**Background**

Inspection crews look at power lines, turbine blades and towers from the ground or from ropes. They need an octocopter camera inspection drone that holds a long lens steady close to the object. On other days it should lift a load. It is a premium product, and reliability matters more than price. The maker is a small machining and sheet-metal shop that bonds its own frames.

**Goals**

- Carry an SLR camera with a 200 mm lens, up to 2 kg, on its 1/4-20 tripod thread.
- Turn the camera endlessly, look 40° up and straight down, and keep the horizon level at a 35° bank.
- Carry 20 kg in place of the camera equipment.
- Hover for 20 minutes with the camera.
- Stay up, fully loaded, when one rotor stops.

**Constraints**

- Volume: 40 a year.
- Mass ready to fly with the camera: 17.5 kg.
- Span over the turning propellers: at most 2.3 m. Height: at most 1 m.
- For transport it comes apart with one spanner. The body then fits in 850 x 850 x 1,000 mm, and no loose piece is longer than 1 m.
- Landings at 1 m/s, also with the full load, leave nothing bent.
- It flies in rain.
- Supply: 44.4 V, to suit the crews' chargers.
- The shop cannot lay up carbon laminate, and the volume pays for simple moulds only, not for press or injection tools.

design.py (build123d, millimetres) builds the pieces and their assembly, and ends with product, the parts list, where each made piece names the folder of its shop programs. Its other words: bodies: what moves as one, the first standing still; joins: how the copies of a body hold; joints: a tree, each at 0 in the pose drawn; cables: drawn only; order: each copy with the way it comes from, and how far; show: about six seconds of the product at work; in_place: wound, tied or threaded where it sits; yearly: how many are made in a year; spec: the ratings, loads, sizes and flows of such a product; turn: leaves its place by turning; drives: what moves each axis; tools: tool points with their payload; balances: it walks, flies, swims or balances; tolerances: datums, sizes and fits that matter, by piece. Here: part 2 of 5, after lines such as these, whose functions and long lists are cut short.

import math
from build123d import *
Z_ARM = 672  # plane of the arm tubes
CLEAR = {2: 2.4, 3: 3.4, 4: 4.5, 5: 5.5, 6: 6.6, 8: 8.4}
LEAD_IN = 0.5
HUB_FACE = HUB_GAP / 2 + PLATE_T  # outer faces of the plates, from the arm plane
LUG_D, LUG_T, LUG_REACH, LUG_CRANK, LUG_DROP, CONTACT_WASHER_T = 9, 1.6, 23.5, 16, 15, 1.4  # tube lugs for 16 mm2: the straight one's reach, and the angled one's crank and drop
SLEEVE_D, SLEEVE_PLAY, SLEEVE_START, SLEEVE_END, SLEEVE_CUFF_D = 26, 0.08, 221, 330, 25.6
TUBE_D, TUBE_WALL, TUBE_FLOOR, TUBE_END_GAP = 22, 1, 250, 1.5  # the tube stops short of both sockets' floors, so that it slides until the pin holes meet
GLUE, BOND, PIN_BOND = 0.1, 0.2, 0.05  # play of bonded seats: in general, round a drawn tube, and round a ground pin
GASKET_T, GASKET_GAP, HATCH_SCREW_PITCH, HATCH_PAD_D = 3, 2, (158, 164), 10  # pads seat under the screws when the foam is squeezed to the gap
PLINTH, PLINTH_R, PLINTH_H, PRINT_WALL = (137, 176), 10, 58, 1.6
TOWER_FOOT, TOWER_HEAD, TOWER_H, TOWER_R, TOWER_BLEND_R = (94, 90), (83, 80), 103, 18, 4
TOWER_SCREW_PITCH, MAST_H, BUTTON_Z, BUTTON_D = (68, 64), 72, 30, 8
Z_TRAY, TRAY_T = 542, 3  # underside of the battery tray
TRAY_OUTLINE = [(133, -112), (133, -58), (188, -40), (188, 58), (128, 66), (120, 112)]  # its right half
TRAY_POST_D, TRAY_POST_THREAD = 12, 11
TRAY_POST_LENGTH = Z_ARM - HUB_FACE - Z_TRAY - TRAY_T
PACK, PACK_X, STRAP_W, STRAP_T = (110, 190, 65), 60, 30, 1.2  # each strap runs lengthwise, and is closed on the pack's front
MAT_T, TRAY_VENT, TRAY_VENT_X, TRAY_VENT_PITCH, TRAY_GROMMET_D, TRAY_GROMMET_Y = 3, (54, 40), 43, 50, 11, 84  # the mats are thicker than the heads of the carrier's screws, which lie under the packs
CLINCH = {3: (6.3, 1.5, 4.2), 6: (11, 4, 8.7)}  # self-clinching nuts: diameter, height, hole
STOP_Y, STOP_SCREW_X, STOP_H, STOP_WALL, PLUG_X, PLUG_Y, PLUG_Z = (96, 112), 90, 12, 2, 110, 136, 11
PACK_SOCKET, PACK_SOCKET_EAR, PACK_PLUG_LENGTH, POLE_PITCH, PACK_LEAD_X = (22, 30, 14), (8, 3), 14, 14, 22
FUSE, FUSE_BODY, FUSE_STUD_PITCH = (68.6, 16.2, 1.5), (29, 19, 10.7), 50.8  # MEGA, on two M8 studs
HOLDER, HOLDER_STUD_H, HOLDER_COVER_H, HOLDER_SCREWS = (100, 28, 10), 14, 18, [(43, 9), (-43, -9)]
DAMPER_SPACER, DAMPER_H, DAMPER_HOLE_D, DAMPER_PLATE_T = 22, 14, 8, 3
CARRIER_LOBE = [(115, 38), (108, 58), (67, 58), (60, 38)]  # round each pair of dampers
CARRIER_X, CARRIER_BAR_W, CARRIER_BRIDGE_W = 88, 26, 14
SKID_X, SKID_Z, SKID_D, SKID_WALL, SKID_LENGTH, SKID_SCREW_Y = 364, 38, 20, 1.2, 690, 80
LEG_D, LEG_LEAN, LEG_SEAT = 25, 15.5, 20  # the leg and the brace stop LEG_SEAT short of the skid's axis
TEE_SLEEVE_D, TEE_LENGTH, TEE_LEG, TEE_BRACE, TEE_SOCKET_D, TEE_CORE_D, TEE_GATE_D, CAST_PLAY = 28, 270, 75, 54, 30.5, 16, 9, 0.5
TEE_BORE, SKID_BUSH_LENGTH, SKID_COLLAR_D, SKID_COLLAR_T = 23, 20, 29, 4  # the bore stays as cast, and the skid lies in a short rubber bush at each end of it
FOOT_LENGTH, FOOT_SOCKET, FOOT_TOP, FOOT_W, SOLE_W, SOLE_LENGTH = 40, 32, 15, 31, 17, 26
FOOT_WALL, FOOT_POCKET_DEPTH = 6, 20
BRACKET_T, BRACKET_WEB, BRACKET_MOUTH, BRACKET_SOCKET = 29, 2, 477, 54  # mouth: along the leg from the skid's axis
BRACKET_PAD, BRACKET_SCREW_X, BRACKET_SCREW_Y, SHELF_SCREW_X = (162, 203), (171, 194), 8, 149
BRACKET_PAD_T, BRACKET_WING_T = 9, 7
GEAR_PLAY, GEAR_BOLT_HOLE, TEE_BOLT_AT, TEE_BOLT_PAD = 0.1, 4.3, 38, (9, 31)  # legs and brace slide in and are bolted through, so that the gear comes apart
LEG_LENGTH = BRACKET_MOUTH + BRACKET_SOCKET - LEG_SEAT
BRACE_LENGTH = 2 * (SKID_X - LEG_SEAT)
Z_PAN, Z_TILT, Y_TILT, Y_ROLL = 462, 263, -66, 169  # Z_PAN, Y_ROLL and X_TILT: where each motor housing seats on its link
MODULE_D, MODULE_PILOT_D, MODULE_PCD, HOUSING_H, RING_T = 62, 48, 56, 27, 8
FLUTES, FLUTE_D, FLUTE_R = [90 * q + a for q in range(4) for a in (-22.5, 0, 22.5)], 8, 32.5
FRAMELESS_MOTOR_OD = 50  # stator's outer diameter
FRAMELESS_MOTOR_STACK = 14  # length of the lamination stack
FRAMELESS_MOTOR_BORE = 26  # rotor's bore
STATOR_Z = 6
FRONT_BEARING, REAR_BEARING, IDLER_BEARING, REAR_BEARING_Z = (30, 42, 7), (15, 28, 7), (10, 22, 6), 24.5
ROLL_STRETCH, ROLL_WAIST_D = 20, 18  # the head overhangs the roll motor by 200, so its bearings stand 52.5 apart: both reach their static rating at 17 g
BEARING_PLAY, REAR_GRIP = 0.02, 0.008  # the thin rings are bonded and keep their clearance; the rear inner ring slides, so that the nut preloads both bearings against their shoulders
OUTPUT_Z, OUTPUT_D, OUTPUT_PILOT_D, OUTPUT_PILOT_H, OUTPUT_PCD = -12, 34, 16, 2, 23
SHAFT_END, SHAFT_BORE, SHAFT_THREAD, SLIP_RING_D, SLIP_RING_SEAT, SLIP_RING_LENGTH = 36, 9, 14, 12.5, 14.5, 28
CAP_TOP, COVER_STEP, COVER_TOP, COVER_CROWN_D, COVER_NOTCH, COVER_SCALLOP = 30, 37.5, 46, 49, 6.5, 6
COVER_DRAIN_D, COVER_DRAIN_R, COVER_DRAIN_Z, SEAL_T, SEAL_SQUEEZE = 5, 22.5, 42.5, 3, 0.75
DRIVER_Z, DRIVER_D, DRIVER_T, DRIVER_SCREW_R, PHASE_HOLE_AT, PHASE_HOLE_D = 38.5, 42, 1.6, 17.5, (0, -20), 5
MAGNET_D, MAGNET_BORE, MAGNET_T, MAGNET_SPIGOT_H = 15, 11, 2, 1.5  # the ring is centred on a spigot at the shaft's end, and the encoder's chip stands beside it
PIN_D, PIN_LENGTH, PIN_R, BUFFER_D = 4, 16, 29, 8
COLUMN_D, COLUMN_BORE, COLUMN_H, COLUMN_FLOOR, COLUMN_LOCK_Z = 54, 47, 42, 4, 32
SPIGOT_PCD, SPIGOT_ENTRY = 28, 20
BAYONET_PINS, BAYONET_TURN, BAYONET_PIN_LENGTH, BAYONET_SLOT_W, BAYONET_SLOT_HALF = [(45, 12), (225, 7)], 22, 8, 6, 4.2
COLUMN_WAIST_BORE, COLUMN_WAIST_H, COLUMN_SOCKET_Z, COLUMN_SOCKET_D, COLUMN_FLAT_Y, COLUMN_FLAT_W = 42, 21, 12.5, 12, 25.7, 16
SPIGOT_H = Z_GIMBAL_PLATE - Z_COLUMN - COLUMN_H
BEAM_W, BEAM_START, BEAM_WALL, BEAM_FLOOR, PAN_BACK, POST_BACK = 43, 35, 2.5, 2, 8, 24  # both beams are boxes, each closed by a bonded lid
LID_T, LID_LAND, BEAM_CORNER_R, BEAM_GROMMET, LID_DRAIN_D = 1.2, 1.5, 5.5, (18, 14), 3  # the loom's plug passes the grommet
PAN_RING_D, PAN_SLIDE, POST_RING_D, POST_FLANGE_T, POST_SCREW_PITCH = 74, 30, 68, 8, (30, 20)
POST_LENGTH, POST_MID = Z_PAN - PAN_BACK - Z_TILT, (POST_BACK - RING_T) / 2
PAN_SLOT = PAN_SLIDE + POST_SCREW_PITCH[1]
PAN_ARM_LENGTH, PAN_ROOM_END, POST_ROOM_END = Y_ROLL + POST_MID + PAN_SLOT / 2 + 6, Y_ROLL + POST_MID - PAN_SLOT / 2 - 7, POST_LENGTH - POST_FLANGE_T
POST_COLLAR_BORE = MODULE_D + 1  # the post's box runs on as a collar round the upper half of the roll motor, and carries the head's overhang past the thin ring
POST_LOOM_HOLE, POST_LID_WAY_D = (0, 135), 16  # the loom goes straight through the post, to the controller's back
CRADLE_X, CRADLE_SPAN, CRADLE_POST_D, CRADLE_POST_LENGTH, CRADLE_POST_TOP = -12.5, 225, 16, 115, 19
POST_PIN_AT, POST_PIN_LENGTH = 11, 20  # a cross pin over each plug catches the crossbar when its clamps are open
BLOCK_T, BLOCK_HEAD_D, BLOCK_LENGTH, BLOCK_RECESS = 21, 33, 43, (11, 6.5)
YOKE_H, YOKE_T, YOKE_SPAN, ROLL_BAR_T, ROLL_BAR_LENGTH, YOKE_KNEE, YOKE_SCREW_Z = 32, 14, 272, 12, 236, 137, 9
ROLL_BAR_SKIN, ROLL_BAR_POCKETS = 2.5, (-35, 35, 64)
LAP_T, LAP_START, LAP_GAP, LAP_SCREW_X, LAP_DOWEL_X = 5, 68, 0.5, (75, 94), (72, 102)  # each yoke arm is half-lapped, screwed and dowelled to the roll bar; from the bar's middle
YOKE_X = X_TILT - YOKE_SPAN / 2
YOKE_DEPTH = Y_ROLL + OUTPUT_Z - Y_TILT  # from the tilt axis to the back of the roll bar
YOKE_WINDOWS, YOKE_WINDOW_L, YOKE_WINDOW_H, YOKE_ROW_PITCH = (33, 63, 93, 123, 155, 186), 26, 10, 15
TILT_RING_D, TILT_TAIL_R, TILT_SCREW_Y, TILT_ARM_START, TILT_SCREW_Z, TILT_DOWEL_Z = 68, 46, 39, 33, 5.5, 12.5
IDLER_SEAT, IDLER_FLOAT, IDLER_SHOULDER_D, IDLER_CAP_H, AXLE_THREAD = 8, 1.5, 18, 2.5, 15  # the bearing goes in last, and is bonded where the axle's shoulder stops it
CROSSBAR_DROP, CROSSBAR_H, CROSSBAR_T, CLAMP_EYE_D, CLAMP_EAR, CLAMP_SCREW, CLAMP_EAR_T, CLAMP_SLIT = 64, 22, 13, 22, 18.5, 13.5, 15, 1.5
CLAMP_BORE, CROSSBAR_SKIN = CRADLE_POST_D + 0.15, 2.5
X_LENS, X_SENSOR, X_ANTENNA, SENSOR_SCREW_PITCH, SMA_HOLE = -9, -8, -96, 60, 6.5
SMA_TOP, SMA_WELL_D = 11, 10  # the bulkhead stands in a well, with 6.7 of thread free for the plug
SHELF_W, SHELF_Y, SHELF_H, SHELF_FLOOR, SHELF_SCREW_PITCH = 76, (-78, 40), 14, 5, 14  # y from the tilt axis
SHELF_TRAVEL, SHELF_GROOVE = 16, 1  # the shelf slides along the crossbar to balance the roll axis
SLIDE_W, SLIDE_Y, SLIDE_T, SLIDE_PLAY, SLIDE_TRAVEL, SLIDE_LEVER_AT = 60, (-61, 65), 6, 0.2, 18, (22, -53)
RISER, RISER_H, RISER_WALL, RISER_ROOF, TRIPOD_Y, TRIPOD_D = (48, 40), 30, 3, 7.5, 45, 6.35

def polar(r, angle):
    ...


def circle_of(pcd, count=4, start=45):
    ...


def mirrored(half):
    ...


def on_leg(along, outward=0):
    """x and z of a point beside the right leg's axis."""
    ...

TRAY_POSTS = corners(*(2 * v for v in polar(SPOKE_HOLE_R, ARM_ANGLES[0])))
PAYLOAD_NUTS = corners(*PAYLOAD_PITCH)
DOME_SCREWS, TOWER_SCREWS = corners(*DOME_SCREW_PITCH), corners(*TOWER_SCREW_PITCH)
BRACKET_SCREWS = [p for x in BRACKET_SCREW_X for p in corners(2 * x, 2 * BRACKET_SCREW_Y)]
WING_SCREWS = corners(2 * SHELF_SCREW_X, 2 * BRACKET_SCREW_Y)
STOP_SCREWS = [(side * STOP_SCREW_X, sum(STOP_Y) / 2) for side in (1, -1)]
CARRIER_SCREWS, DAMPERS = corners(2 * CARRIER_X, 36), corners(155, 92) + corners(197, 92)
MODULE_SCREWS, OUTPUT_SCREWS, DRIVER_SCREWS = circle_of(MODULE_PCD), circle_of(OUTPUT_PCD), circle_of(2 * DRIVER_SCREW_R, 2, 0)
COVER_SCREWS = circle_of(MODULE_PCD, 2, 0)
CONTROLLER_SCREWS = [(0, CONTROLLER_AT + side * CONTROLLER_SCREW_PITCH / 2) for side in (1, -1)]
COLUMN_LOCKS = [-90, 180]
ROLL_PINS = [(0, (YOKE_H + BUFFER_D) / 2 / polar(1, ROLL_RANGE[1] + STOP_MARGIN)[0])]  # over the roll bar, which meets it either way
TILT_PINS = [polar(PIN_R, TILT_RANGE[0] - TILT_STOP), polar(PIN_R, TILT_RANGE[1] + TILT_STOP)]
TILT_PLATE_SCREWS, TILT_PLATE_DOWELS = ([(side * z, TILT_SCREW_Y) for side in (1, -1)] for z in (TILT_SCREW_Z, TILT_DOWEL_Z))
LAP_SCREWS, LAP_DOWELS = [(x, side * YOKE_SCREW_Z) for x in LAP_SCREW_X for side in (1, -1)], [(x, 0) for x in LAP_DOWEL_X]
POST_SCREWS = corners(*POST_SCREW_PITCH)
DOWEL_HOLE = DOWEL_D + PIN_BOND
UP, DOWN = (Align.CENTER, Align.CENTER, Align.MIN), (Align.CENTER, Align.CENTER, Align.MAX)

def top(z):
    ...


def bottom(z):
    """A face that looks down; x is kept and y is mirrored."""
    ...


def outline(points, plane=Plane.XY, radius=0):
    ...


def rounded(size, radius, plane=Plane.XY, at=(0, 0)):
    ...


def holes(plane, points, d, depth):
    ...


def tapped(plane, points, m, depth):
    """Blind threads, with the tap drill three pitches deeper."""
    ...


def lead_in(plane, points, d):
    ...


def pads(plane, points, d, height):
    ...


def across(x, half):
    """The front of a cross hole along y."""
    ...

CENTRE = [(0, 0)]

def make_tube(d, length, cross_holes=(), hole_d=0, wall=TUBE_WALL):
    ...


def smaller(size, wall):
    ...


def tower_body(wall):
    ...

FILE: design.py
def make_tower():
    with BuildPart() as tower:
        add(tower_body(0))
        extrude(rounded(smaller(TOWER_FOOT, -TOWER_BLEND_R), TOWER_R + TOWER_BLEND_R), PRINT_WALL)
        fillet(tower.faces().filter_by(Plane.XY).sort_by(Axis.Z)[1].inner_wires()[0].edges(), TOWER_BLEND_R)  # the foot flares into the plinth
        pads(Plane.YZ.offset(TOWER_HEAD[0] / 2), [(0, BUTTON_Z)], 14, (TOWER_FOOT[0] - TOWER_HEAD[0]) / 2)
        add(tower_body(PRINT_WALL), mode=Mode.SUBTRACT)
        holes(top(PRINT_WALL), CENTRE, 68, PRINT_WALL)
        pads(top(-GASKET_GAP), TOWER_SCREWS, 7.5, 11 + GASKET_GAP)  # screwed from inside
        holes(top(11), TOWER_SCREWS, 2.3, 11 + GASKET_GAP)
        holes(Plane.YZ.offset(TOWER_FOOT[0] / 2), [(0, BUTTON_Z)], BUTTON_D + 2 * GLUE, 8)
    return tower.part


# ================================================================ under-frame
def make_battery_tray():
    with BuildPart() as tray:
        with BuildSketch() as plan:
            Polygon(*mirrored(TRAY_OUTLINE), align=None)
            fillet(plan.vertices(), 8)
            with GridLocations(2 * TRAY_VENT_X, TRAY_VENT_PITCH, 2, 2):
                RectangleRounded(*TRAY_VENT, 6, mode=Mode.SUBTRACT)  # air under the packs
            with GridLocations(2 * TRAY_VENT_X, 140, 2, 2):
                RectangleRounded(TRAY_VENT[0], 32, 6, mode=Mode.SUBTRACT)
            with GridLocations(2 * PACK_X, PACK[1] + STRAP_T, 2, 2):
                RectangleRounded(STRAP_W + 3, 3, 1, mode=Mode.SUBTRACT)  # strap slots
            with Locations((105, -85), (-105, -85)):
                RectangleRounded(38, 36, 6, mode=Mode.SUBTRACT)
            with GridLocations(234, 0, 2, 1):
                RectangleRounded(30, 60, 6, mode=Mode.SUBTRACT)
            with Locations((0, TRAY_GROMMET_Y)):
                Circle(TRAY_GROMMET_D / 2, mode=Mode.SUBTRACT)  # way of the gimbal's leads
            with Locations(*PAYLOAD_NUTS):
                Circle(CLINCH[6][2] / 2, mode=Mode.SUBTRACT)
            with Locations(*TRAY_POSTS, *WING_SCREWS):
                Circle(CLEAR[4] / 2, mode=Mode.SUBTRACT)
            with Locations(*CARRIER_SCREWS, *STOP_SCREWS):
                Circle(CLEAR[3] / 2, mode=Mode.SUBTRACT)
        extrude(amount=TRAY_T)
    return tray.part


def make_pack_mat():  # keeps the pack off the tray's edges, and from sliding
    with BuildPart() as mat:
        with BuildSketch():
            RectangleRounded(PACK[0] - 6, PACK[1] - 4, 5)
            with Locations((TRAY_VENT_X - PACK_X, 0)):
                with GridLocations(0, TRAY_VENT_PITCH, 1, 2):
                    RectangleRounded(*smaller(TRAY_VENT, 2), 6, mode=Mode.SUBTRACT)
            with Locations(*((x - PACK_X, y) for x, y in CARRIER_SCREWS if x > 0)):
                Circle(4, mode=Mode.SUBTRACT)  # round the heads of the carrier's screws
        extrude(amount=MAT_T)
    return mat.part


def make_tray_post():
    with BuildPart() as post:
        Cylinder(TRAY_POST_D / 2, TRAY_POST_LENGTH, align=UP)
        chamfer(post.edges().filter_by(GeomType.CIRCLE), LEAD_IN)
        tapped(top(TRAY_POST_LENGTH), CENTRE, 4, TRAY_POST_THREAD)
        tapped(bottom(0), CENTRE, 4, TRAY_POST_THREAD)
    return post.part


FUSE_Y, SOCKET_X = PLUG_Y + POLE_PITCH / 2, PLUG_X - PACK_SOCKET[0] / 2
SOCKET_SEAT, HOLDER_SEAT = PLUG_Z - PACK_SOCKET[2] / 2, PLUG_Z - LUG_D / 2 - FUSE[2] - HOLDER[2]  # the fuse's lugs lie in line with the sockets' rear poles
EAR_SCREWS, FUSE_STUDS = [(0, side * (PACK_SOCKET[1] + PACK_SOCKET_EAR[0]) / 2) for side in (1, -1)], circle_of(FUSE_STUD_PITCH, 2, 0)


def make_pack_stop():  # stops the packs; its shelf behind the tray is open to the rear, and carries the fuse holder between the two sockets
    middle, floor, depth = sum(STOP_Y) / 2, HOLDER_SEAT - STOP_WALL, 2 * (PLUG_Y - STOP_Y[1] - 0.5)
    holder_screws = [(x, FUSE_Y + y) for x, y in HOLDER_SCREWS]
    with BuildPart() as stop:
        extrude(rounded((2 * PLUG_X, depth), 3, top(floor), (0, PLUG_Y)), SOCKET_SEAT - floor)
        with Locations((0, PLUG_Y + STOP_WALL, HOLDER_SEAT)):
            Box(2 * (PLUG_X - PACK_SOCKET[0]), depth, STOP_H, align=UP, mode=Mode.SUBTRACT)
        for side in (1, -1):
            extrude(rounded(smaller(PACK_SOCKET, STOP_WALL), 2, top(floor), (side * SOCKET_X, PLUG_Y)), SOCKET_SEAT - floor - STOP_WALL, mode=Mode.SUBTRACT)
        pads(top(floor - 5), holder_screws, 7.5, 5)
        extrude(rounded((2 * STOP_SCREW_X + 14, STOP_Y[1] - STOP_Y[0]), 4, at=(0, middle)), STOP_H)
        with Locations((0, STOP_Y[1], 0)):
            Box(2 * STOP_SCREW_X, 2 * STOP_WALL, SOCKET_SEAT, align=UP)
        extrude(rounded((2 * STOP_SCREW_X - 14, 9), 2, at=(0, middle + 0.5)), STOP_H - STOP_WALL, mode=Mode.SUBTRACT)
        with Locations((PACK_X, STOP_Y[0], 0), (-PACK_X, STOP_Y[0], 0)):
            Box(STRAP_W + 4, 3, STOP_H, align=UP, mode=Mode.SUBTRACT)  # the straps pass here
        holes(top(STOP_H), STOP_SCREWS + holder_screws + [(side * SOCKET_X, PLUG_Y + y) for side in (1, -1) for _, y in EAR_SCREWS], 2.3, 2 * STOP_H + 1)
    return stop.part


def make_damper_carrier():  # hangs under the tray, and the dampers stand on it; it is open in front, so that the column's levers turn right round
    outer, inner, rear = CARRIER_X + CARRIER_BAR_W / 2, CARRIER_X - CARRIER_BAR_W / 2, CARRIER_LOBE[1][1]
    half = [(CARRIER_LOBE[3][0], rear - CARRIER_BRIDGE_W), (inner, 28), (inner, -28), *((x, -y) for x, y in CARRIER_LOBE[::-1]), (outer, -28), (outer, 28), *CARRIER_LOBE[:2]]
    with BuildPart() as carrier:
        with BuildSketch():
            add(outline(mirrored(half), radius=5))
            for points, d in ((DAMPERS, DAMPER_HOLE_D), (CARRIER_SCREWS, CLEAR[3])):
                with Locations(*points):
                    Circle(d / 2, mode=Mode.SUBTRACT)
        extrude(amount=DAMPER_PLATE_T)
    return carrier.part


def make_gimbal_plate():  # lies on the dampers; the spacers pass through it, so that the carrier catches it if they tear
    half = mirrored(CARRIER_LOBE)
    with BuildPart() as plate:
        with BuildSketch():
            add(outline(half + [(-x, -y) for x, y in half], radius=5))
            with GridLocations(108, 0, 2, 1):
                RectangleRounded(40, 34, 10, mode=Mode.SUBTRACT)
            for points, d in ((DAMPERS, DAMPER_HOLE_D), (circle_of(SPIGOT_PCD), CLEAR[4]), (CARRIER_SCREWS, 13)):
                with Locations(*points):
                    Circle(d / 2, mode=Mode.SUBTRACT)
        extrude(amount=DAMPER_PLATE_T)
    return plate.part


# ================================================================ landing gear
def in_bracket(points):
    """From the aircraft's x and z to the leg bracket's own, whose origin is the inner edge of its top pad."""
    return [(x - BRACKET_PAD[0], z - Z_ARM + HUB_FACE) for x, z in points]


BRACKET_OUTLINE = in_bracket([(BRACKET_PAD[0], Z_ARM - HUB_FACE), (BRACKET_PAD[0], Z_TRAY + 60), (193, Z_TRAY + 32), (193, Z_TRAY), (141, Z_TRAY), (141, Z_TRAY - BRACKET_WING_T),
                              (160, Z_TRAY - BRACKET_WING_T), (194, Z_TRAY - 13),
                              on_leg(BRACKET_MOUTH, -BRACKET_T / 2), on_leg(BRACKET_MOUTH, BRACKET_T / 2), on_leg(BRACKET_MOUTH + BRACKET_SOCKET, BRACKET_T / 2),
                              (220, Z_TRAY + 52), (BRACKET_PAD[1], Z_TRAY + 72), (BRACKET_PAD[1], Z_ARM - HUB_FACE)])
BRACKET_POCKET = in_bracket([(BRACKET_PAD[0] + 2.5, Z_ARM - HUB_FACE - BRACKET_PAD_T), (BRACKET_PAD[0] + 2.5, Z_TRAY + 61), (195.5, Z_TRAY + 33), (195.5, Z_TRAY + 5.5), (231, Z_TRAY + 15),
                             (217.5, Z_TRAY + 51), (BRACKET_PAD[1] - 2.5, Z_TRAY + 71), (BRACKET_PAD[1] - 2.5, Z_ARM - HUB_FACE - BRACKET_PAD_T)])
BRACKET_MOUTH_AT = in_bracket([on_leg(BRACKET_MOUTH)])[0]
LEG_BOLT_AT = BRACKET_MOUTH + BRACKET_SOCKET / 2
BRACKET_BOLT = in_bracket([on_leg(LEG_BOLT_AT)])
LEG_MOUTH = Plane(origin=(BRACKET_MOUTH_AT[0], 0, BRACKET_MOUTH_AT[1]), z_dir=(polar(1, LEG_LEAN)[1], 0, -polar(1, LEG_LEAN)[0]))
BRACKET_WING = bottom(Z_TRAY - BRACKET_WING_T - Z_ARM + HUB_FACE)
BRACKET_PAD_HOLES, BRACKET_WING_HOLES = ([(x - BRACKET_PAD[0], y) for x, y in screws if x > 0] for screws in (BRACKET_SCREWS, WING_SCREWS))


def bracket_side():
    with BuildSketch(Plane.XZ) as side:
        Polygon(*BRACKET_OUTLINE, align=None)
        for corner, radius in ((1, 10), (2, 10), (3, 4.5), (6, 30), (7, 20), (11, 25), (12, 10)):
            fillet(side.vertices().sort_by_distance((*BRACKET_OUTLINE[corner], 0))[0], radius)
    return side.sketch


def make_leg_bracket():
    with BuildPart() as bracket:
        extrude(bracket_side(), BRACKET_T / 2, both=True)
        for way in (1, -1):
            extrude(outline(BRACKET_POCKET, Plane.XZ.offset(way * BRACKET_WEB / 2), 4.5), BRACKET_T, dir=(0, -way, 0), mode=Mode.SUBTRACT)
        holes(LEG_MOUTH, CENTRE, LEG_D + GEAR_PLAY, BRACKET_SOCKET)
        lead_in(LEG_MOUTH, CENTRE, LEG_D + GEAR_PLAY)
        holes(across(0, BRACKET_T / 2), BRACKET_BOLT, GEAR_BOLT_HOLE, BRACKET_T)
        holes(top(0), BRACKET_PAD_HOLES, 4, BRACKET_PAD_T + 1)
        holes(BRACKET_WING, BRACKET_WING_HOLES, 4, BRACKET_WING_T)
    return bracket.part


LEG_BOLTS, BRACE_BOLTS = [(0, LEG_BOLT_AT - LEG_SEAT)], [(0, BRACE_LENGTH / 2 + side * (SKID_X - TEE_BOLT_AT)) for side in (1, -1)]
SKID_SCREWS = [(0, side * SKID_SCREW_Y) for side in (1, -1)]
SKID_HOLES, SKID_TOP, SKID_HOLE_D = [(0, SKID_LENGTH / 2 + y) for _, y in SKID_SCREWS], Plane(origin=(0, SKID_D / 2, 0), x_dir=(-1, 0, 0), z_dir=(0, 1, 0)), 3.2


def make_leg():
    return make_tube(LEG_D, LEG_LENGTH, LEG_BOLTS, GEAR_BOLT_HOLE)


def make_brace():
    return make_tube(LEG_D, BRACE_LENGTH, BRACE_BOLTS, GEAR_BOLT_HOLE)


# A landing at 1 m/s bends the skids and squeezes the feet by 15, at 7 g; with the rated load by 21, of the 22.5 under the tees.
def make_skid():  # 7075: it yields at 150 N m, and that landing asks 73 of it, or 100 with the rated load
    with BuildPart() as skid:
        add(make_tube(SKID_D, SKID_LENGTH, wall=SKID_WALL))
        holes(SKID_TOP, SKID_HOLES, SKID_HOLE_D, SKID_D / 2)  # take the ends of the tee's screws
    return skid.part


TEE_LEG_END = Plane(origin=(0, 0, 0), z_dir=(-polar(1, LEG_LEAN)[1], 0, polar(1, LEG_LEAN)[0])).offset(TEE_LEG)
TEE_BRACE_END = Plane(origin=(-TEE_BRACE, 0, 0), z_dir=(-1, 0, 0))
TEE_SIDE = across(-TEE_BOLT_AT, TEE_BOLT_PAD[1] / 2)


def tee_body():
    leg, spigot_d = TEE_LEG_END.offset(-TEE_LEG), LEG_D - 2 * TUBE_WALL - CAST_PLAY
    with BuildPart() as body:
        Cylinder(TEE_SLEEVE_D / 2, TEE_LENGTH, rotation=(90, 0, 0))
        chamfer(body.edges().filter_by(GeomType.CIRCLE), LEAD_IN)
        Sphere(TEE_SOCKET_D / 2 + 0.25, rotation=(90, 0, 0))
        pads(leg, CENTRE, LEG_D, LEG_SEAT)
        pads(leg, CENTRE, spigot_d, TEE_LEG - 1)  # bonded into the leg
        with Locations(TEE_LEG_END):
            Cone(spigot_d / 2, spigot_d / 2 - 1, 1, align=DOWN)
        pads(TEE_BRACE_END.offset(-TEE_BRACE), CENTRE, TEE_SOCKET_D, TEE_BRACE)
        pads(TEE_SIDE.offset(-TEE_BOLT_PAD[1]), CENTRE, *TEE_BOLT_PAD)
        pads(Plane.YZ, CENTRE, TEE_GATE_D, TEE_SOCKET_D / 2 + 0.25)  # the gate is cut off this pad
    return body.part


def make_skid_tee():
    with BuildPart() as tee:
        add(tee_body())
        holes(TEE_BRACE_END, CENTRE, LEG_D + GEAR_PLAY, TEE_BRACE - LEG_SEAT)
        lead_in(TEE_BRACE_END, CENTRE, LEG_D + GEAR_PLAY)
        holes(TEE_SIDE, CENTRE, GEAR_BOLT_HOLE, TEE_BOLT_PAD[1])
        holes(top(TEE_SLEEVE_D / 2), SKID_SCREWS, 3, TEE_SLEEVE_D / 2)
        holes(TEE_BRACE_END, CENTRE, TEE_CORE_D, TEE_BRACE)  # cored out
        holes(TEE_LEG_END, CENTRE, TEE_CORE_D, TEE_LEG)
        Cylinder(TEE_BORE / 2, TEE_LENGTH, rotation=(90, 0, 0), mode=Mode.SUBTRACT)
    return tee.part


def make_skid_bush():  # its collar seats on z = 0
    r, bore = (TEE_BORE - GLUE) / 2, (SKID_D + BOND) / 2
    outside = [(-SKID_BUSH_LENGTH, r - 0.3), (1 - SKID_BUSH_LENGTH, r), (0, r), (0, SKID_COLLAR_D / 2), (SKID_COLLAR_T - 1, SKID_COLLAR_D / 2), (SKID_COLLAR_T, SKID_COLLAR_D / 2 - 1)]
    with BuildPart() as bush:
        revolve(spun(outside, [(-SKID_BUSH_LENGTH, bore + 0.3), (1 - SKID_BUSH_LENGTH, bore), (SKID_COLLAR_T, bore)]), Axis.Z)
    return bush.part


def foot_section(upper, lower, wall, radius):
    """The foot's taper between two heights, so far inside its flanks."""
    half = lambda y: (SOLE_W + (FOOT_W - SOLE_W) * (y + SKID_Z) / (FOOT_TOP + SKID_Z)) / 2 - wall
    return outline(mirrored([(half(lower), lower), (half(upper), upper)]), top(-FOOT_SOCKET), radius)


def foot_cores():
    """The skid's socket, and under it the pocket that lets the foot give."""
    with BuildPart() as cores:
        pads(top(-FOOT_SOCKET), CENTRE, SKID_D + GLUE, FOOT_SOCKET)
        extrude(foot_section(-SKID_D / 2 - FOOT_WALL, FOOT_WALL - SKID_Z, FOOT_WALL, 2.5), FOOT_POCKET_DEPTH, dir=(0, 0, 1))
    return cores.part


def make_foot():  # 70 Shore A; along z, with the skid's end on z = 0 and the sole toward -y
    toe, instep = FOOT_LENGTH - FOOT_SOCKET, -SKID_D / 2 - FOOT_WALL
    with BuildPart() as foot:
        extrude(foot_section(FOOT_TOP, -SKID_Z, 0, 5), FOOT_LENGTH, dir=(0, 0, 1))
        extrude(outline([(-SKID_Z, SOLE_LENGTH - FOOT_SOCKET), (instep, toe), (-SKID_Z, toe)], Plane.YZ), FOOT_W, both=True, mode=Mode.SUBTRACT)
        add(foot_cores(), mode=Mode.SUBTRACT)
        fillet([e for e in foot.edges() if e.center().Z > SOLE_LENGTH - FOOT_SOCKET + 0.1 and e.center().Z > toe - 0.1 and e.center().Y > instep + 0.1], 2)
    return foot.part


# ================================================================ gimbal motor module; profiles are (z, radius)
def spun(outside, inside):
    """The half section of a turned piece about z."""
    return outline([(r, z) for z, r in outside + inside[::-1]], Plane.XZ)


PILOT_R, CAP_PILOT_R, STATOR_SEAT_R = MODULE_PILOT_D / 2 - 0.015, FRAMELESS_MOTOR_OD / 2 + 0.01, FRAMELESS_MOTOR_OD / 2 + 0.025
FRONT_BEARING_TOP = FRONT_BEARING[2] - RING_T
FRONT_SEAT_R, REAR_SEAT_R, IDLER_SEAT_R = (FRONT_BEARING[1] + BEARING_PLAY) / 2, (REAR_BEARING[1] - REAR_GRIP) / 2, (IDLER_BEARING[1] + BEARING_PLAY) / 2
FRONT_JOURNAL_R, REAR_JOURNAL_R, IDLER_JOURNAL_R = ((bearing[0] - BEARING_PLAY) / 2 for bearing in (FRONT_BEARING, REAR_BEARING, IDLER_BEARING))
HOUSING_OUTSIDE = [(-RING_T, PILOT_R - LEAD_IN), (LEAD_IN - RING_T, PILOT_R), (0, PILOT_R), (0, MODULE_D / 2 - LEAD_IN), (LEAD_IN, MODULE_D / 2), (HOUSING_H, MODULE_D / 2)]
HOUSING_FRONT = [(-RING_T, FRONT_SEAT_R + LEAD_IN), (LEAD_IN - RING_T, FRONT_SEAT_R), (FRONT_BEARING_TOP, FRONT_SEAT_R), (FRONT_BEARING_TOP, 19.5)]
HOUSING_REAR = [(HOUSING_H, STATOR_SEAT_R + LEAD_IN), (HOUSING_H - LEAD_IN, STATOR_SEAT_R), (STATOR_Z, STATOR_SEAT_R), (STATOR_Z, 24.2), (1.3, 24.2), (1.3, 19.5)]


def make_axis_housing():
    with BuildPart() as housing:
        revolve(spun(HOUSING_OUTSIDE, HOUSING_FRONT + HOUSING_REAR[::-1]), Axis.Z)
        holes(top(HOUSING_H), MODULE_SCREWS, CLEAR[3], HOUSING_H)
        holes(top(HOUSING_H), [polar(FLUTE_R, a) for a in FLUTES], FLUTE_D, HOUSING_H)
    return housing.part


ROTOR_Z, ROTOR_TOP = STATOR_Z - 2, STATOR_Z + FRAMELESS_MOTOR_STACK + 2
SHAFT_FRONT = [(OUTPUT_Z - OUTPUT_PILOT_H, OUTPUT_PILOT_D / 2 - 0.015 - LEAD_IN), (OUTPUT_Z - OUTPUT_PILOT_H + LEAD_IN, OUTPUT_PILOT_D / 2 - 0.015), (OUTPUT_Z, OUTPUT_PILOT_D / 2 - 0.015),
               (OUTPUT_Z, OUTPUT_D / 2)]
SHAFT_TIP, MAGNET_SPIGOT_R = SHAFT_END + MAGNET_SPIGOT_H, (MAGNET_BORE - GLUE) / 2
SHAFT_TAIL = [(SHAFT_TIP, MAGNET_SPIGOT_R - LEAD_IN), (SHAFT_TIP - LEAD_IN, MAGNET_SPIGOT_R), (SHAFT_END, MAGNET_SPIGOT_R),
              (SHAFT_END, SHAFT_THREAD / 2 - LEAD_IN), (SHAFT_END - LEAD_IN, SHAFT_THREAD / 2), (31, SHAFT_THREAD / 2), (30.5, REAR_JOURNAL_R), (ROTOR_TOP, REAR_JOURNAL_R)]
SHAFT_BODY = [(ROTOR_TOP, FRAMELESS_MOTOR_BORE / 2 - 0.015 - LEAD_IN), (ROTOR_TOP - LEAD_IN, FRAMELESS_MOTOR_BORE / 2 - 0.015),
              (ROTOR_Z, FRAMELESS_MOTOR_BORE / 2 - 0.015), (ROTOR_Z, FRONT_JOURNAL_R - LEAD_IN), (ROTOR_Z - LEAD_IN, FRONT_JOURNAL_R), (-RING_T, FRONT_JOURNAL_R), (-RING_T, OUTPUT_D / 2)]
SHAFT_INSIDE = [(OUTPUT_Z - OUTPUT_PILOT_H, SLIP_RING_D / 2), (SLIP_RING_SEAT, SLIP_RING_D / 2), (SLIP_RING_SEAT, SHAFT_BORE / 2)]
SHAFT_RELIEF = (31, 32.5, 12.6)  # from, to, diameter


def shaft_rear(stretch):
    waist = [(ROTOR_TOP + stretch, ROLL_WAIST_D / 2), (ROTOR_TOP, ROLL_WAIST_D / 2)] if stretch else []
    return [(z + stretch, r) for z, r in SHAFT_TAIL] + waist + SHAFT_BODY


def make_axis_shaft(stretch=0):
    with BuildPart() as shaft:
        revolve(spun(SHAFT_FRONT + shaft_rear(stretch)[::-1], SHAFT_INSIDE + [(SHAFT_TIP + stretch, SHAFT_BORE / 2)]), Axis.Z)
        start, end, d = SHAFT_RELIEF
        revolve(spun(*([(start + stretch, r), (end + stretch, r)] for r in (SHAFT_THREAD, d / 2))), Axis.Z, mode=Mode.SUBTRACT)
        tapped(bottom(OUTPUT_Z), OUTPUT_SCREWS, 3, 10)
    return shaft.part


def make_roll_shaft():
    return make_axis_shaft(ROLL_STRETCH)


CAP_NOSE, CAP_FOOT, CAP_BOSS_TOP = REAR_BEARING_Z - 1.5, HOUSING_H - 2, REAR_BEARING_Z + REAR_BEARING[2]
CAP_PILOT = [(CAP_FOOT, CAP_PILOT_R - LEAD_IN), (CAP_FOOT + LEAD_IN, CAP_PILOT_R), (HOUSING_H, CAP_PILOT_R), (HOUSING_H, MODULE_D / 2)]
CAP_FRONT = [(CAP_NOSE, 16), (CAP_FOOT, 16)] + CAP_PILOT
CAP_REAR = [(CAP_BOSS_TOP, 15.3), (CAP_TOP, 15.3), (CAP_TOP, MODULE_D / 2)]
CAP_INSIDE = [(CAP_BOSS_TOP, REAR_SEAT_R + LEAD_IN), (CAP_BOSS_TOP - LEAD_IN, REAR_SEAT_R), (REAR_BEARING_Z, REAR_SEAT_R), (REAR_BEARING_Z, 12.75), (CAP_NOSE, 12.75)]


def make_bearing_cap():
    with BuildPart() as cap:
        revolve(spun(CAP_FRONT + CAP_REAR[::-1], CAP_INSIDE[::-1]), Axis.Z)
        holes(top(CAP_TOP), MODULE_SCREWS, CLEAR[3], CAP_TOP - CAP_FOOT)
        holes(top(CAP_TOP), DRIVER_SCREWS + COVER_SCREWS, 2, CAP_TOP - CAP_FOOT)
        holes(top(CAP_TOP), [PHASE_HOLE_AT], PHASE_HOLE_D, CAP_TOP - CAP_FOOT)
    return cap.part


SPACER_TOP, SPACER_BORE, SPACER_RIM = HOUSING_H + ROLL_STRETCH, 47, 5
SPACER_OUTSIDE = CAP_PILOT + [(SPACER_TOP, MODULE_D / 2)]
SPACER_INSIDE = [(SPACER_TOP, STATOR_SEAT_R + LEAD_IN), (SPACER_TOP - LEAD_IN, STATOR_SEAT_R), (HOUSING_H + 1.5, STATOR_SEAT_R), (HOUSING_H + 1.5, SPACER_BORE / 2), (CAP_FOOT, SPACER_BORE / 2)]


def make_roll_spacer():  # lengthens the roll motor's housing, behind the camera
    with BuildPart() as spacer:
        revolve(spun(SPACER_OUTSIDE, SPACER_INSIDE[::-1]), Axis.Z)
        holes(top(SPACER_TOP), MODULE_SCREWS, CLEAR[3], ROLL_STRETCH)
        holes(top(SPACER_TOP - SPACER_RIM), [polar(FLUTE_R, a) for a in FLUTES], FLUTE_D, ROLL_STRETCH)
    return spacer.part


COVER_OUTSIDE = [(COVER_TOP, COVER_CROWN_D / 2 - 1.5), (COVER_TOP - 1.5, COVER_CROWN_D / 2), (COVER_STEP, COVER_CROWN_D / 2), (COVER_STEP, MODULE_D / 2 - LEAD_IN),
                 (COVER_STEP - LEAD_IN, MODULE_D / 2), (CAP_TOP, MODULE_D / 2)]
COVER_INSIDE = [(CAP_TOP, 23.7), (COVER_STEP - 1.5, 23.7), (COVER_STEP - 1.5, 22.75), (COVER_TOP - 1.5, 22.75), (COVER_TOP - 1.5, 0)]

def make_axis_cover():
    with BuildPart() as cover:
        revolve(spun([(COVER_TOP, 0)] + COVER_OUTSIDE, COVER_INSIDE[::-1]), Axis.Z)
        holes(top(COVER_STEP), COVER_SCREWS, CLEAR[2], COVER_STEP - CAP_TOP)
        with BuildSketch(top(CAP_TOP)):
            with PolarLocations(MODULE_D / 2, 4, 45):
                SlotCenterToCenter(MODULE_D - MODULE_PCD, COVER_SCALLOP)  # clear the module's screws, so that the cover comes off alone
        extrude(amount=COVER_STEP - CAP_TOP, mode=Mode.SUBTRACT)
        with Locations((0, MODULE_D / 2, CAP_TOP)):
            Box(COVER_NOTCH, 18, COVER_STEP - 1.5 - CAP_TOP, align=UP, mode=Mode.SUBTRACT)  # the looms enter here
        with BuildSketch(top(COVER_DRAIN_Z)):
            SlotCenterPoint((0, MODULE_D / 2), (0, COVER_DRAIN_R), COVER_DRAIN_D)  # drain: the lowest corner, whether the crown or the notch looks down
        extrude(amount=COVER_TOP - COVER_DRAIN_Z, mode=Mode.SUBTRACT)
    return cover.part


NOTCH_H = COVER_STEP - 1.5 - CAP_TOP
NOTCH_Z = CAP_TOP + NOTCH_H / 2


def make_notch_seal():  # closed-cell foam, as it is cut: it is squeezed into the pan cover's notch, and its slit goes over the loom
    with BuildPart() as seal:
        with BuildSketch():
            Rectangle(COVER_NOTCH + 2 * SEAL_SQUEEZE, NOTCH_H + 2 * SEAL_SQUEEZE)
            Circle(1.6, mode=Mode.SUBTRACT)
            Rectangle(0.4, NOTCH_H, align=(Align.CENTER, Align.MAX), mode=Mode.SUBTRACT)
        extrude(amount=SEAL_T)
    return seal.part


# ================================================================ gimbal links
SPIGOT_R = (COLUMN_BORE - SLEEVE_PLAY) / 2
SPIGOT_OUTSIDE = [(-SPIGOT_ENTRY, SPIGOT_R - 1), (1 - SPIGOT_ENTRY, SPIGOT_R), (0, SPIGOT_R), (0, COLUMN_D / 2), (3, COLUMN_D / 2), (3, 22), (SPIGOT_H, 22)]
SPIGOT_INSIDE = [(-SPIGOT_ENTRY, 19), (SPIGOT_H - 6, 19), (SPIGOT_H - 6, 7), (SPIGOT_H, 7)]


def column_face(angle, z):
    return Plane(origin=(*polar(COLUMN_D / 2, angle), z), x_dir=(*polar(1, angle + 90), 0), z_dir=(*polar(1, angle), 0))


SPIGOT_LOCKS = [column_face(angle, COLUMN_LOCK_Z - COLUMN_H).offset(SPIGOT_R - COLUMN_D / 2) for angle in COLUMN_LOCKS]


def bayonet_track(depth):
    """The middle of a slot, seen from halfway through the turn: up from the spigot's end, then across. Its lower flank lies 0.1 under the pin."""
    z = (BAYONET_SLOT_W - PIN_D) / 2 - 0.1 - depth
    return [(-BAYONET_SLOT_HALF, -SPIGOT_ENTRY - BAYONET_SLOT_W), (-BAYONET_SLOT_HALF, z), (BAYONET_SLOT_HALF, z)]


def make_gimbal_spigot():  # its shoulder, on z = 0, seats on the column
    with BuildPart() as spigot:
        revolve(spun(SPIGOT_OUTSIDE, SPIGOT_INSIDE), Axis.Z)
        holes(top(SPIGOT_H), circle_of(SPIGOT_PCD), 4, 6)
        for face in SPIGOT_LOCKS:
            holes(face, CENTRE, 4, 6)
        for angle, depth in BAYONET_PINS:
            track = bayonet_track(depth)
            with BuildSketch(column_face(angle - BAYONET_TURN / 2, 0)):
                for a, b in zip(track, track[1:]):
                    SlotCenterPoint(((a[0] + b[0]) / 2, (a[1] + b[1]) / 2), b, BAYONET_SLOT_W)
            extrude(amount=-COLUMN_D / 2, mode=Mode.SUBTRACT)
    return spigot.part


COLUMN_OUTSIDE = [(COLUMN_H, COLUMN_D / 2 - LEAD_IN), (COLUMN_H - LEAD_IN, COLUMN_D / 2), (1, COLUMN_D / 2), (0, COLUMN_D / 2 - 1)]
COLUMN_INSIDE = [(COLUMN_H, COLUMN_BORE / 2 + LEAD_IN), (COLUMN_H - LEAD_IN, COLUMN_BORE / 2), (COLUMN_WAIST_H, COLUMN_BORE / 2), (COLUMN_WAIST_H, COLUMN_WAIST_BORE / 2),
                 (COLUMN_FLOOR, COLUMN_WAIST_BORE / 2), (COLUMN_FLOOR, OUTPUT_PILOT_D / 2), (0, OUTPUT_PILOT_D / 2)]
COLUMN_FLAT = column_face(90, COLUMN_SOCKET_Z).offset(COLUMN_FLAT_Y - COLUMN_D / 2)
COLUMN_PINS = [column_face(angle, COLUMN_H - depth) for angle, depth in BAYONET_PINS]


def make_gimbal_column():
    with BuildPart() as column:
        revolve(spun(COLUMN_OUTSIDE, COLUMN_INSIDE), Axis.Z)
        holes(top(COLUMN_FLOOR), OUTPUT_SCREWS, CLEAR[3], COLUMN_FLOOR)
        for angle in COLUMN_LOCKS:
            holes(column_face(angle, COLUMN_LOCK_Z), CENTRE, CLEAR[4], 6)
        for face in COLUMN_PINS:
            holes(face, CENTRE, PIN_D + PIN_BOND, 6)
        with Locations(COLUMN_FLAT):
            Box(COLUMN_D, COLUMN_FLAT_W, COLUMN_D, align=UP, mode=Mode.SUBTRACT)
        holes(COLUMN_FLAT, CENTRE, COLUMN_SOCKET_D, 8)  # M12 x 1, for the gimbal's socket
    return column.part


def motor_ring():
    """The pilot bore and four threads that take a motor module."""
    holes(top(0), CENTRE, MODULE_PILOT_D, RING_T)
    lead_in(top(0), CENTRE, MODULE_PILOT_D)
    holes(top(0), MODULE_SCREWS, 3, RING_T)


def beam_room(end, plane, grow=0.0):
    """The plan of a beam's hollow; grown by the land, that of its lid."""
    start = BEAM_START + BEAM_WALL
    return rounded((BEAM_W - 2 * BEAM_WALL + 2 * grow, end - start + 2 * grow), BEAM_CORNER_R + grow, plane, (0, (start + end) / 2))


def ring_plan(ring_d, length):
    with BuildSketch() as plan:
        Circle(ring_d / 2)
        Rectangle(BEAM_W, length, align=(Align.CENTER, Align.MIN))
        fillet([v for v in plan.vertices() if 1 < v.Y < ring_d / 2], 8)
    return plan.sketch


def ring_beam(ring_d, length, back, room_end):
    """A motor ring with a hollow beam along y, and the rebate for the lid that makes the beam stiff in torsion."""
    with BuildPart() as beam:
        extrude(ring_plan(ring_d, length), -RING_T)
        with Locations((0, BEAM_START, 0)):
            Box(BEAM_W, length - BEAM_START, back, align=(Align.CENTER, Align.MIN, Align.MIN))
        extrude(beam_room(room_end, top(BEAM_FLOOR - RING_T)), RING_T + back, mode=Mode.SUBTRACT)
        extrude(beam_room(room_end, top(back - LID_T), LID_LAND), LID_T, mode=Mode.SUBTRACT)
        motor_ring()
    return beam.part


def beam_lid(room_end, *openings):
    with BuildPart() as lid:
        extrude(beam_room(room_end, Plane.XY, LID_LAND - BOND), LID_T)
        for points, d in (([(0, BEAM_START + BEAM_WALL + 2)], LID_DRAIN_D), *openings):
            holes(top(LID_T), points, d, LID_T)
    return lid.part


def make_pan_arm():  # behind the column
    with BuildPart() as arm:
        add(ring_beam(PAN_RING_D, PAN_ARM_LENGTH, PAN_BACK, PAN_ROOM_END))
        with BuildSketch(top(-RING_T)):
            with Locations((0, Y_ROLL + POST_MID)):
                RectangleRounded(16, PAN_SLOT + 2, BEAM_CORNER_R)
                with GridLocations(POST_SCREW_PITCH[0], 0, 2, 1):
                    SlotCenterToCenter(PAN_SLOT, CLEAR[5], rotation=90)  # the post slides here to balance the pan axis
        extrude(amount=RING_T + PAN_BACK, mode=Mode.SUBTRACT)
    return arm.part


def make_pan_arm_lid():
    return beam_lid(PAN_ROOM_END)


POST_END = Plane(origin=(0, POST_LENGTH, POST_MID), x_dir=(1, 0, 0), z_dir=(0, 1, 0))


def make_gimbal_post():  # its four M5 keep the joint shut up to 96 N m, and the head asks 7.6 for each g
    with BuildPart() as post:
        add(ring_beam(POST_RING_D, POST_LENGTH, POST_BACK, POST_ROOM_END))
        with BuildSketch():
            add(ring_plan(POST_RING_D, POST_LENGTH))
            Rectangle(2 * POST_RING_D, BEAM_START, align=(Align.CENTER, Align.MIN), mode=Mode.INTERSECT)
            Circle(POST_COLLAR_BORE / 2, mode=Mode.SUBTRACT)
        extrude(amount=POST_BACK)
        holes(POST_END, POST_SCREWS, 5, POST_FLANGE_T + 2)
        holes(top(0), ROLL_PINS, PIN_D + PIN_BOND, RING_T)
        holes(top(0), [POST_LOOM_HOLE], BEAM_GROMMET[0], RING_T)
    return post.part


def make_post_lid():
    return beam_lid(POST_ROOM_END, (CONTROLLER_SCREWS, CLINCH[3][2]), ([POST_LOOM_HOLE], POST_LID_WAY_D))


def output_seat(thickness, way_d):
    """The recess, cable way and four holes that take a module's shaft, on the face z = 0."""
    holes(top(0), CENTRE, OUTPUT_PILOT_D, OUTPUT_PILOT_H + LEAD_IN)
    lead_in(top(0), CENTRE, OUTPUT_PILOT_D)
    holes(top(0), CENTRE, way_d, thickness)
    holes(top(0), OUTPUT_SCREWS, CLEAR[3], thickness)


def on_roll_bar(points):
    """The holes of both laps: first those of the motor's arm, then the idler's."""
    return [(side * x - YOKE_X, y) for side in (-1, 1) for x, y in points]


def make_roll_bar():  # in the roll module's directions: its x is the aircraft's -x
    with BuildPart() as bar:
        with Locations((-YOKE_X, 0, 0)):
            Box(ROLL_BAR_LENGTH, YOKE_H, ROLL_BAR_T, align=DOWN)
        with Locations(*((*p, LAP_T - ROLL_BAR_T) for p in on_roll_bar([(ROLL_BAR_LENGTH / 2, 0)]))):
            Box(ROLL_BAR_LENGTH - 2 * (LAP_START - LAP_GAP), YOKE_H, LAP_T, align=DOWN, mode=Mode.SUBTRACT)
        with BuildSketch(top(-ROLL_BAR_SKIN)):
            with Locations(*((x, 0) for x in ROLL_BAR_POCKETS)):
                with GridLocations(0, YOKE_ROW_PITCH, 1, 2):
                    RectangleRounded(YOKE_WINDOW_L, YOKE_WINDOW_H + 1, 4.5)
        extrude(amount=-ROLL_BAR_T, mode=Mode.SUBTRACT)
        output_seat(ROLL_BAR_T, SHAFT_BORE)
        holes(top(0), on_roll_bar(LAP_SCREWS), 4, ROLL_BAR_T)
        holes(top(0), on_roll_bar(LAP_DOWELS), DOWEL_HOLE, ROLL_BAR_T)
    return bar.part


YOKE_INSET, LAP_Y = YOKE_SPAN / 2 - LAP_START, YOKE_DEPTH - ROLL_BAR_T
LAP_FACE = Plane(origin=(-YOKE_SPAN / 2, LAP_Y + LAP_T, 0), x_dir=(1, 0, 0), z_dir=(0, 1, 0))


def yoke_plan(start):
    """A side arm from above: its inner face on x = 0, the tilt axis on y = 0, cranked in to the tongue that lies on the roll bar."""
    bar_end = (ROLL_BAR_LENGTH - YOKE_SPAN) / 2
    points = [(0, start), (YOKE_T, start), (YOKE_T, YOKE_KNEE + 2), (bar_end + 2, LAP_Y + LAP_T), (-YOKE_INSET, LAP_Y + LAP_T), (-YOKE_INSET, LAP_Y), (bar_end - 11, LAP_Y), (0, YOKE_KNEE)]
    with BuildSketch() as plan:
        Polygon(*points, align=None)
        for corner, radius in ((2, 10), (3, 3), (6, 6.5), (7, 10)):
            fillet(plan.vertices().sort_by_distance((*points[corner], 0))[0], radius)
    return plan.sketch


def yoke_windows(places):
    with BuildSketch(Plane.YZ) as windows:
        with Locations(*((y, 0) for y in places)):
            with GridLocations(0, YOKE_ROW_PITCH, 1, 2):
                RectangleRounded(YOKE_WINDOW_L, YOKE_WINDOW_H, 4.5)
    return windows.sketch


def yoke_arm(start, windows):
    with BuildPart() as arm:
        extrude(yoke_plan(start), YOKE_H / 2, both=True)
        extrude(yoke_windows(windows), YOKE_INSET + YOKE_T, both=True, mode=Mode.SUBTRACT)
        holes(LAP_FACE, LAP_SCREWS, CLEAR[4], LAP_T)
        holes(LAP_FACE, LAP_DOWELS, DOWEL_HOLE, LAP_T)
    return arm.part


def make_motor_yoke_arm():
    with BuildPart() as arm:
        add(yoke_arm(TILT_ARM_START, YOKE_WINDOWS[1:]))
        holes(Plane.YZ.offset(YOKE_T), [(y, z) for z, y in TILT_PLATE_SCREWS], CLEAR[4], YOKE_T)
        holes(Plane.YZ.offset(YOKE_T), [(y, z) for z, y in TILT_PLATE_DOWELS], DOWEL_HOLE, YOKE_T)
    return arm.part


def make_idler_yoke_arm():
    outer = Plane.YZ.offset(YOKE_T)
    with BuildPart() as arm:
        add(yoke_arm(0, YOKE_WINDOWS))
        pads(Plane.YZ, CENTRE, YOKE_H, YOKE_T)
        holes(outer, CENTRE, 2 * IDLER_SEAT_R, IDLER_SEAT + IDLER_FLOAT)
        lead_in(outer, CENTRE, 2 * IDLER_SEAT_R)
        holes(outer, CENTRE, IDLER_SHOULDER_D, YOKE_T)
    return arm.part


def make_tilt_plate():  # in the tilt module's directions: x down, y to the rear
    with BuildPart() as plate:
        with BuildSketch(top(-RING_T)) as plan:
            Rectangle(YOKE_H, 2 * TILT_TAIL_R, align=(Align.CENTER, Align.MIN))
            Circle(TILT_TAIL_R, mode=Mode.INTERSECT)
            Circle(TILT_RING_D / 2)
            fillet([v for v in plan.vertices() if 1 < v.Y < TILT_RING_D / 2], 6)
        extrude(amount=RING_T)
        motor_ring()
        holes(top(0), TILT_PINS, PIN_D + PIN_BOND, RING_T)
        holes(top(0), TILT_PLATE_SCREWS, 4, RING_T)
        holes(top(0), TILT_PLATE_DOWELS, DOWEL_HOLE, RING_T)
    return plate.part


BLOCK_END = Plane(origin=(BLOCK_LENGTH, 0, -BLOCK_T / 2), z_dir=(1, 0, 0))


def make_tilt_block():  # x down
    with BuildPart() as block:
        with BuildSketch() as plan:
            Circle(BLOCK_HEAD_D / 2)
            Rectangle(BLOCK_LENGTH, BLOCK_T, align=(Align.MIN, Align.CENTER))
            fillet([v for v in plan.vertices() if 1 < v.X < BLOCK_HEAD_D / 2 - 1], 6)
        extrude(amount=-BLOCK_T)
        output_seat(BLOCK_T, CLEAR[6])
        holes(bottom(-BLOCK_T), CENTRE, *BLOCK_RECESS)  # sinks the axle's screw clear of the camera
        holes(BLOCK_END, CENTRE, CRADLE_POST_D + BOND, BLOCK_LENGTH - CRADLE_POST_TOP)
        lead_in(BLOCK_END, CENTRE, CRADLE_POST_D + BOND)
    return block.part


AXLE_ROOT = CRADLE_X - CRADLE_SPAN / 2 - BLOCK_T / 2 + OUTPUT_PILOT_H + LEAD_IN  # x of the axle's inner end
IDLER_FACE = YOKE_X - YOKE_SPAN / 2 - YOKE_T  # x of the idler arm's outer face
AXLE_SHOULDER = AXLE_ROOT - IDLER_FACE - IDLER_SEAT
AXLE_OUTSIDE = [(AXLE_SHOULDER + IDLER_BEARING[2] - 0.5, IDLER_JOURNAL_R - LEAD_IN), (AXLE_SHOULDER + IDLER_BEARING[2] - 1, IDLER_JOURNAL_R), (AXLE_SHOULDER, IDLER_JOURNAL_R),
                (AXLE_SHOULDER, 6.5), (AXLE_SHOULDER - 1.5, OUTPUT_PILOT_D / 2 - 0.015), (LEAD_IN, OUTPUT_PILOT_D / 2 - 0.015), (0, OUTPUT_PILOT_D / 2 - 0.015 - LEAD_IN)]


def make_idler_axle():
    with BuildPart() as axle:
        revolve(spun(AXLE_OUTSIDE, [(AXLE_OUTSIDE[0][0], 0), (0, 0)]), Axis.Z)
        tapped(bottom(0), CENTRE, 6, AXLE_THREAD)
    return axle.part


def make_cradle_post():
    return make_tube(CRADLE_POST_D, CRADLE_POST_LENGTH, [(0, POST_PIN_AT)], DOWEL_HOLE)


CLAMP_EYES = [(CRADLE_SPAN / 2, 0), (-CRADLE_SPAN / 2, 0)]
CLAMP_SCREWS = [(side * (CRADLE_SPAN / 2 + CLAMP_SCREW), 0) for side in (1, -1)]
SHELF_SCREWS = [(side * SHELF_SCREW_PITCH / 2, 0) for side in (1, -1)]
SENSOR_SCREWS = [(X_SENSOR - CRADLE_X + side * SENSOR_SCREW_PITCH / 2, 0) for side in (1, -1)]


def crossbar_plan():
    with BuildSketch() as plan:
        Rectangle(CRADLE_SPAN, CROSSBAR_T)
        with Locations(*CLAMP_EYES):
            Circle(CLAMP_EYE_D / 2)
        with GridLocations(CRADLE_SPAN + CLAMP_EAR, 0, 2, 1):
            Rectangle(CLAMP_EAR, CLAMP_EAR_T)
        fillet([v for v in plan.vertices() if 1 < abs(CRADLE_SPAN / 2 - abs(v.X)) < CLAMP_EYE_D / 2 and abs(v.Y) > 1], 4.5)
    return plan.sketch


def make_crossbar():
    with BuildPart() as bar:
        extrude(crossbar_plan(), CROSSBAR_H / 2, both=True)
        holes(top(CROSSBAR_H / 2), CLAMP_EYES, CLAMP_BORE, CROSSBAR_H)
        with GridLocations(CRADLE_SPAN + 2 * CLAMP_EAR, 0, 2, 1):
            Box(2 * CLAMP_EAR, CLAMP_SLIT, CROSSBAR_H, mode=Mode.SUBTRACT)  # split clamps: the bar slides on the posts to balance the tilt axis
        for at, length in ((-63.5, 61), (68, 54)):
            extrude(rounded((length, CROSSBAR_H - 2 * CROSSBAR_SKIN), 4.5, Plane.XZ.offset(CROSSBAR_T / 2 - CROSSBAR_SKIN), (at, 0)), -CROSSBAR_T, mode=Mode.SUBTRACT)
        holes(Plane.XZ.offset(CLAMP_EAR_T / 2), CLAMP_SCREWS, 4, CLAMP_EAR_T)
        holes(Plane.XZ.offset(CLAMP_EAR_T / 2), CLAMP_SCREWS, CLEAR[4], CLAMP_EAR_T / 2)
        tapped(top(CROSSBAR_H / 2), [(x + X_LENS - CRADLE_X, y) for x, y in SHELF_SCREWS], 4, 9)
        tapped(bottom(-CROSSBAR_H / 2), SENSOR_SCREWS, 3, 8)
        holes(top(CROSSBAR_H / 2), [(X_ANTENNA - CRADLE_X, 0)], SMA_HOLE, CROSSBAR_H)  # SMA bulkhead
        holes(top(CROSSBAR_H / 2), [(X_ANTENNA - CRADLE_X, 0)], SMA_WELL_D, CROSSBAR_H - CROSSBAR_SKIN)
    return bar.part


SLIDE_LEVERS = [(side * SLIDE_LEVER_AT[0], SLIDE_LEVER_AT[1]) for side in (1, -1)]
RAIL_SCREW_Z = SHELF_FLOOR + 4


def rail_face(side):
    return Plane(origin=(side * SHELF_W / 2, 0, RAIL_SCREW_Z), x_dir=(0, 1, 0), z_dir=(side, 0, 0))


def make_camera_shelf():
    with BuildPart() as shelf:
        extrude(rounded((SHELF_W, SHELF_Y[1] - SHELF_Y[0]), 3, at=(0, sum(SHELF_Y) / 2)), SHELF_H)
        with Locations((0, 0, SHELF_FLOOR)):
            Box(SLIDE_W + SLIDE_PLAY, -4 * SHELF_Y[0], SHELF_H, align=UP, mode=Mode.SUBTRACT)
        with BuildSketch():
            with Locations(*SLIDE_LEVERS):
                SlotCenterToCenter(SLIDE_TRAVEL, CLEAR[4], rotation=90)
            SlotCenterToCenter(SHELF_SCREW_PITCH + SHELF_TRAVEL, CLEAR[4])
            with Locations((0, -41)):
                RectangleRounded(28, 60, 5.5)
            with Locations((0, 22)):
                RectangleRounded(48, 24, 5.5)
        extrude(amount=SHELF_FLOOR, mode=Mode.SUBTRACT)
        Box(SHELF_W, CROSSBAR_T + SLIDE_PLAY, SHELF_GROOVE, align=UP, mode=Mode.SUBTRACT)  # rides on the crossbar, and keeps the lens square
        for side in (1, -1):
            holes(rail_face(side), CENTRE, 3, (SHELF_W - SLIDE_W) / 2)
    return shelf.part


def make_camera_plate():
    with BuildPart() as plate:
        extrude(rounded((SLIDE_W, SLIDE_Y[1] - SLIDE_Y[0]), 4, at=(0, sum(SLIDE_Y) / 2)), SLIDE_T)
        extrude(rounded(RISER, 7, at=(0, SLIDE_Y[1] - RISER[1] / 2)), RISER_H)
        extrude(rounded(smaller(RISER, RISER_WALL), 5.5, at=(0, SLIDE_Y[1] - RISER[1] / 2)), RISER_H - RISER_ROOF, mode=Mode.SUBTRACT)
        extrude(rounded((44, 62), 5.5, at=(0, -13)), SLIDE_T, mode=Mode.SUBTRACT)  # clears the shelf's screws over the whole travel
        holes(top(RISER_H), [(0, TRIPOD_Y)], CLEAR[6], RISER_ROOF)  # 1/4-20 UNC tripod screw
        holes(top(SLIDE_T), SLIDE_LEVERS, 4, SLIDE_T)
    return plate.part


# ================================================================ bought pieces
def make_screw(m, length, button=False):
    head_d, head_h, key = ({3: (5.7, 1.65, 2), 4: (7.6, 2.2, 2.5)} if button else {2: (3.8, 2, 1.5), 3: (5.5, 3, 2.5), 4: (7, 4, 3), 5: (8.5, 5, 4), 6: (10, 6, 5)})[m]
    head = [(0.15 * head_h, head_d / 2), (0.5 * head_h, 0.44 * head_d), (head_h, 0.24 * head_d)] if button else [(0.9 * head_h, head_d / 2), (head_h, 0.45 * head_d)]
    with BuildPart() as screw:
        revolve(spun([(-length, 0.38 * m), (0.12 * m - length, m / 2), (0, m / 2), (0, head_d / 2), *head], [(-length, 0), (head_h, 0)]), Axis.Z)
        with BuildSketch(top(head_h)):
            RegularPolygon(key / 2, 6, major_radius=False)
        extrude(amount=-0.55 * head_h, mode=Mode.SUBTRACT)
    return screw.part


def make_tapping_screw():
    with BuildPart() as screw:
        revolve(spun([(-9.5, 0.3), (-7.2, 1.45), (0, 1.45), (0, 2.75), (1.4, 2.75), (2.4, 1.8)], [(-9.5, 0), (2.4, 0)]), Axis.Z)
        with Locations(Pos(0, 0, 2.4), Pos(0, 0, 2.4) * Rot(0, 0, 90)):
            Box(2.8, 0.6, 1.2, align=DOWN, mode=Mode.SUBTRACT)
    return screw.part


def make_thumb_screw(length):
    with BuildPart() as screw:
        revolve(spun([(-length, 1.5), (0, 1.5), (0, 3), (5, 3), (5, 6), (7, 6), (7.5, 5.5)], [(-length, 0), (7.5, 0)]), Axis.Z)
    return screw.part


def make_wing_screw(length):
    with BuildPart() as screw:
        revolve(spun([(-length, 1.5), (0, 1.5), (0, 3.5), (4.5, 2.75)], [(-length, 0), (4.5, 0)]), Axis.Z)
        extrude(outline(mirrored([(2.5, 1), (9, 5), (8, 10.5), (1.5, 4)]), Plane.XZ, 1.5), 0.9, both=True)
    return screw.part
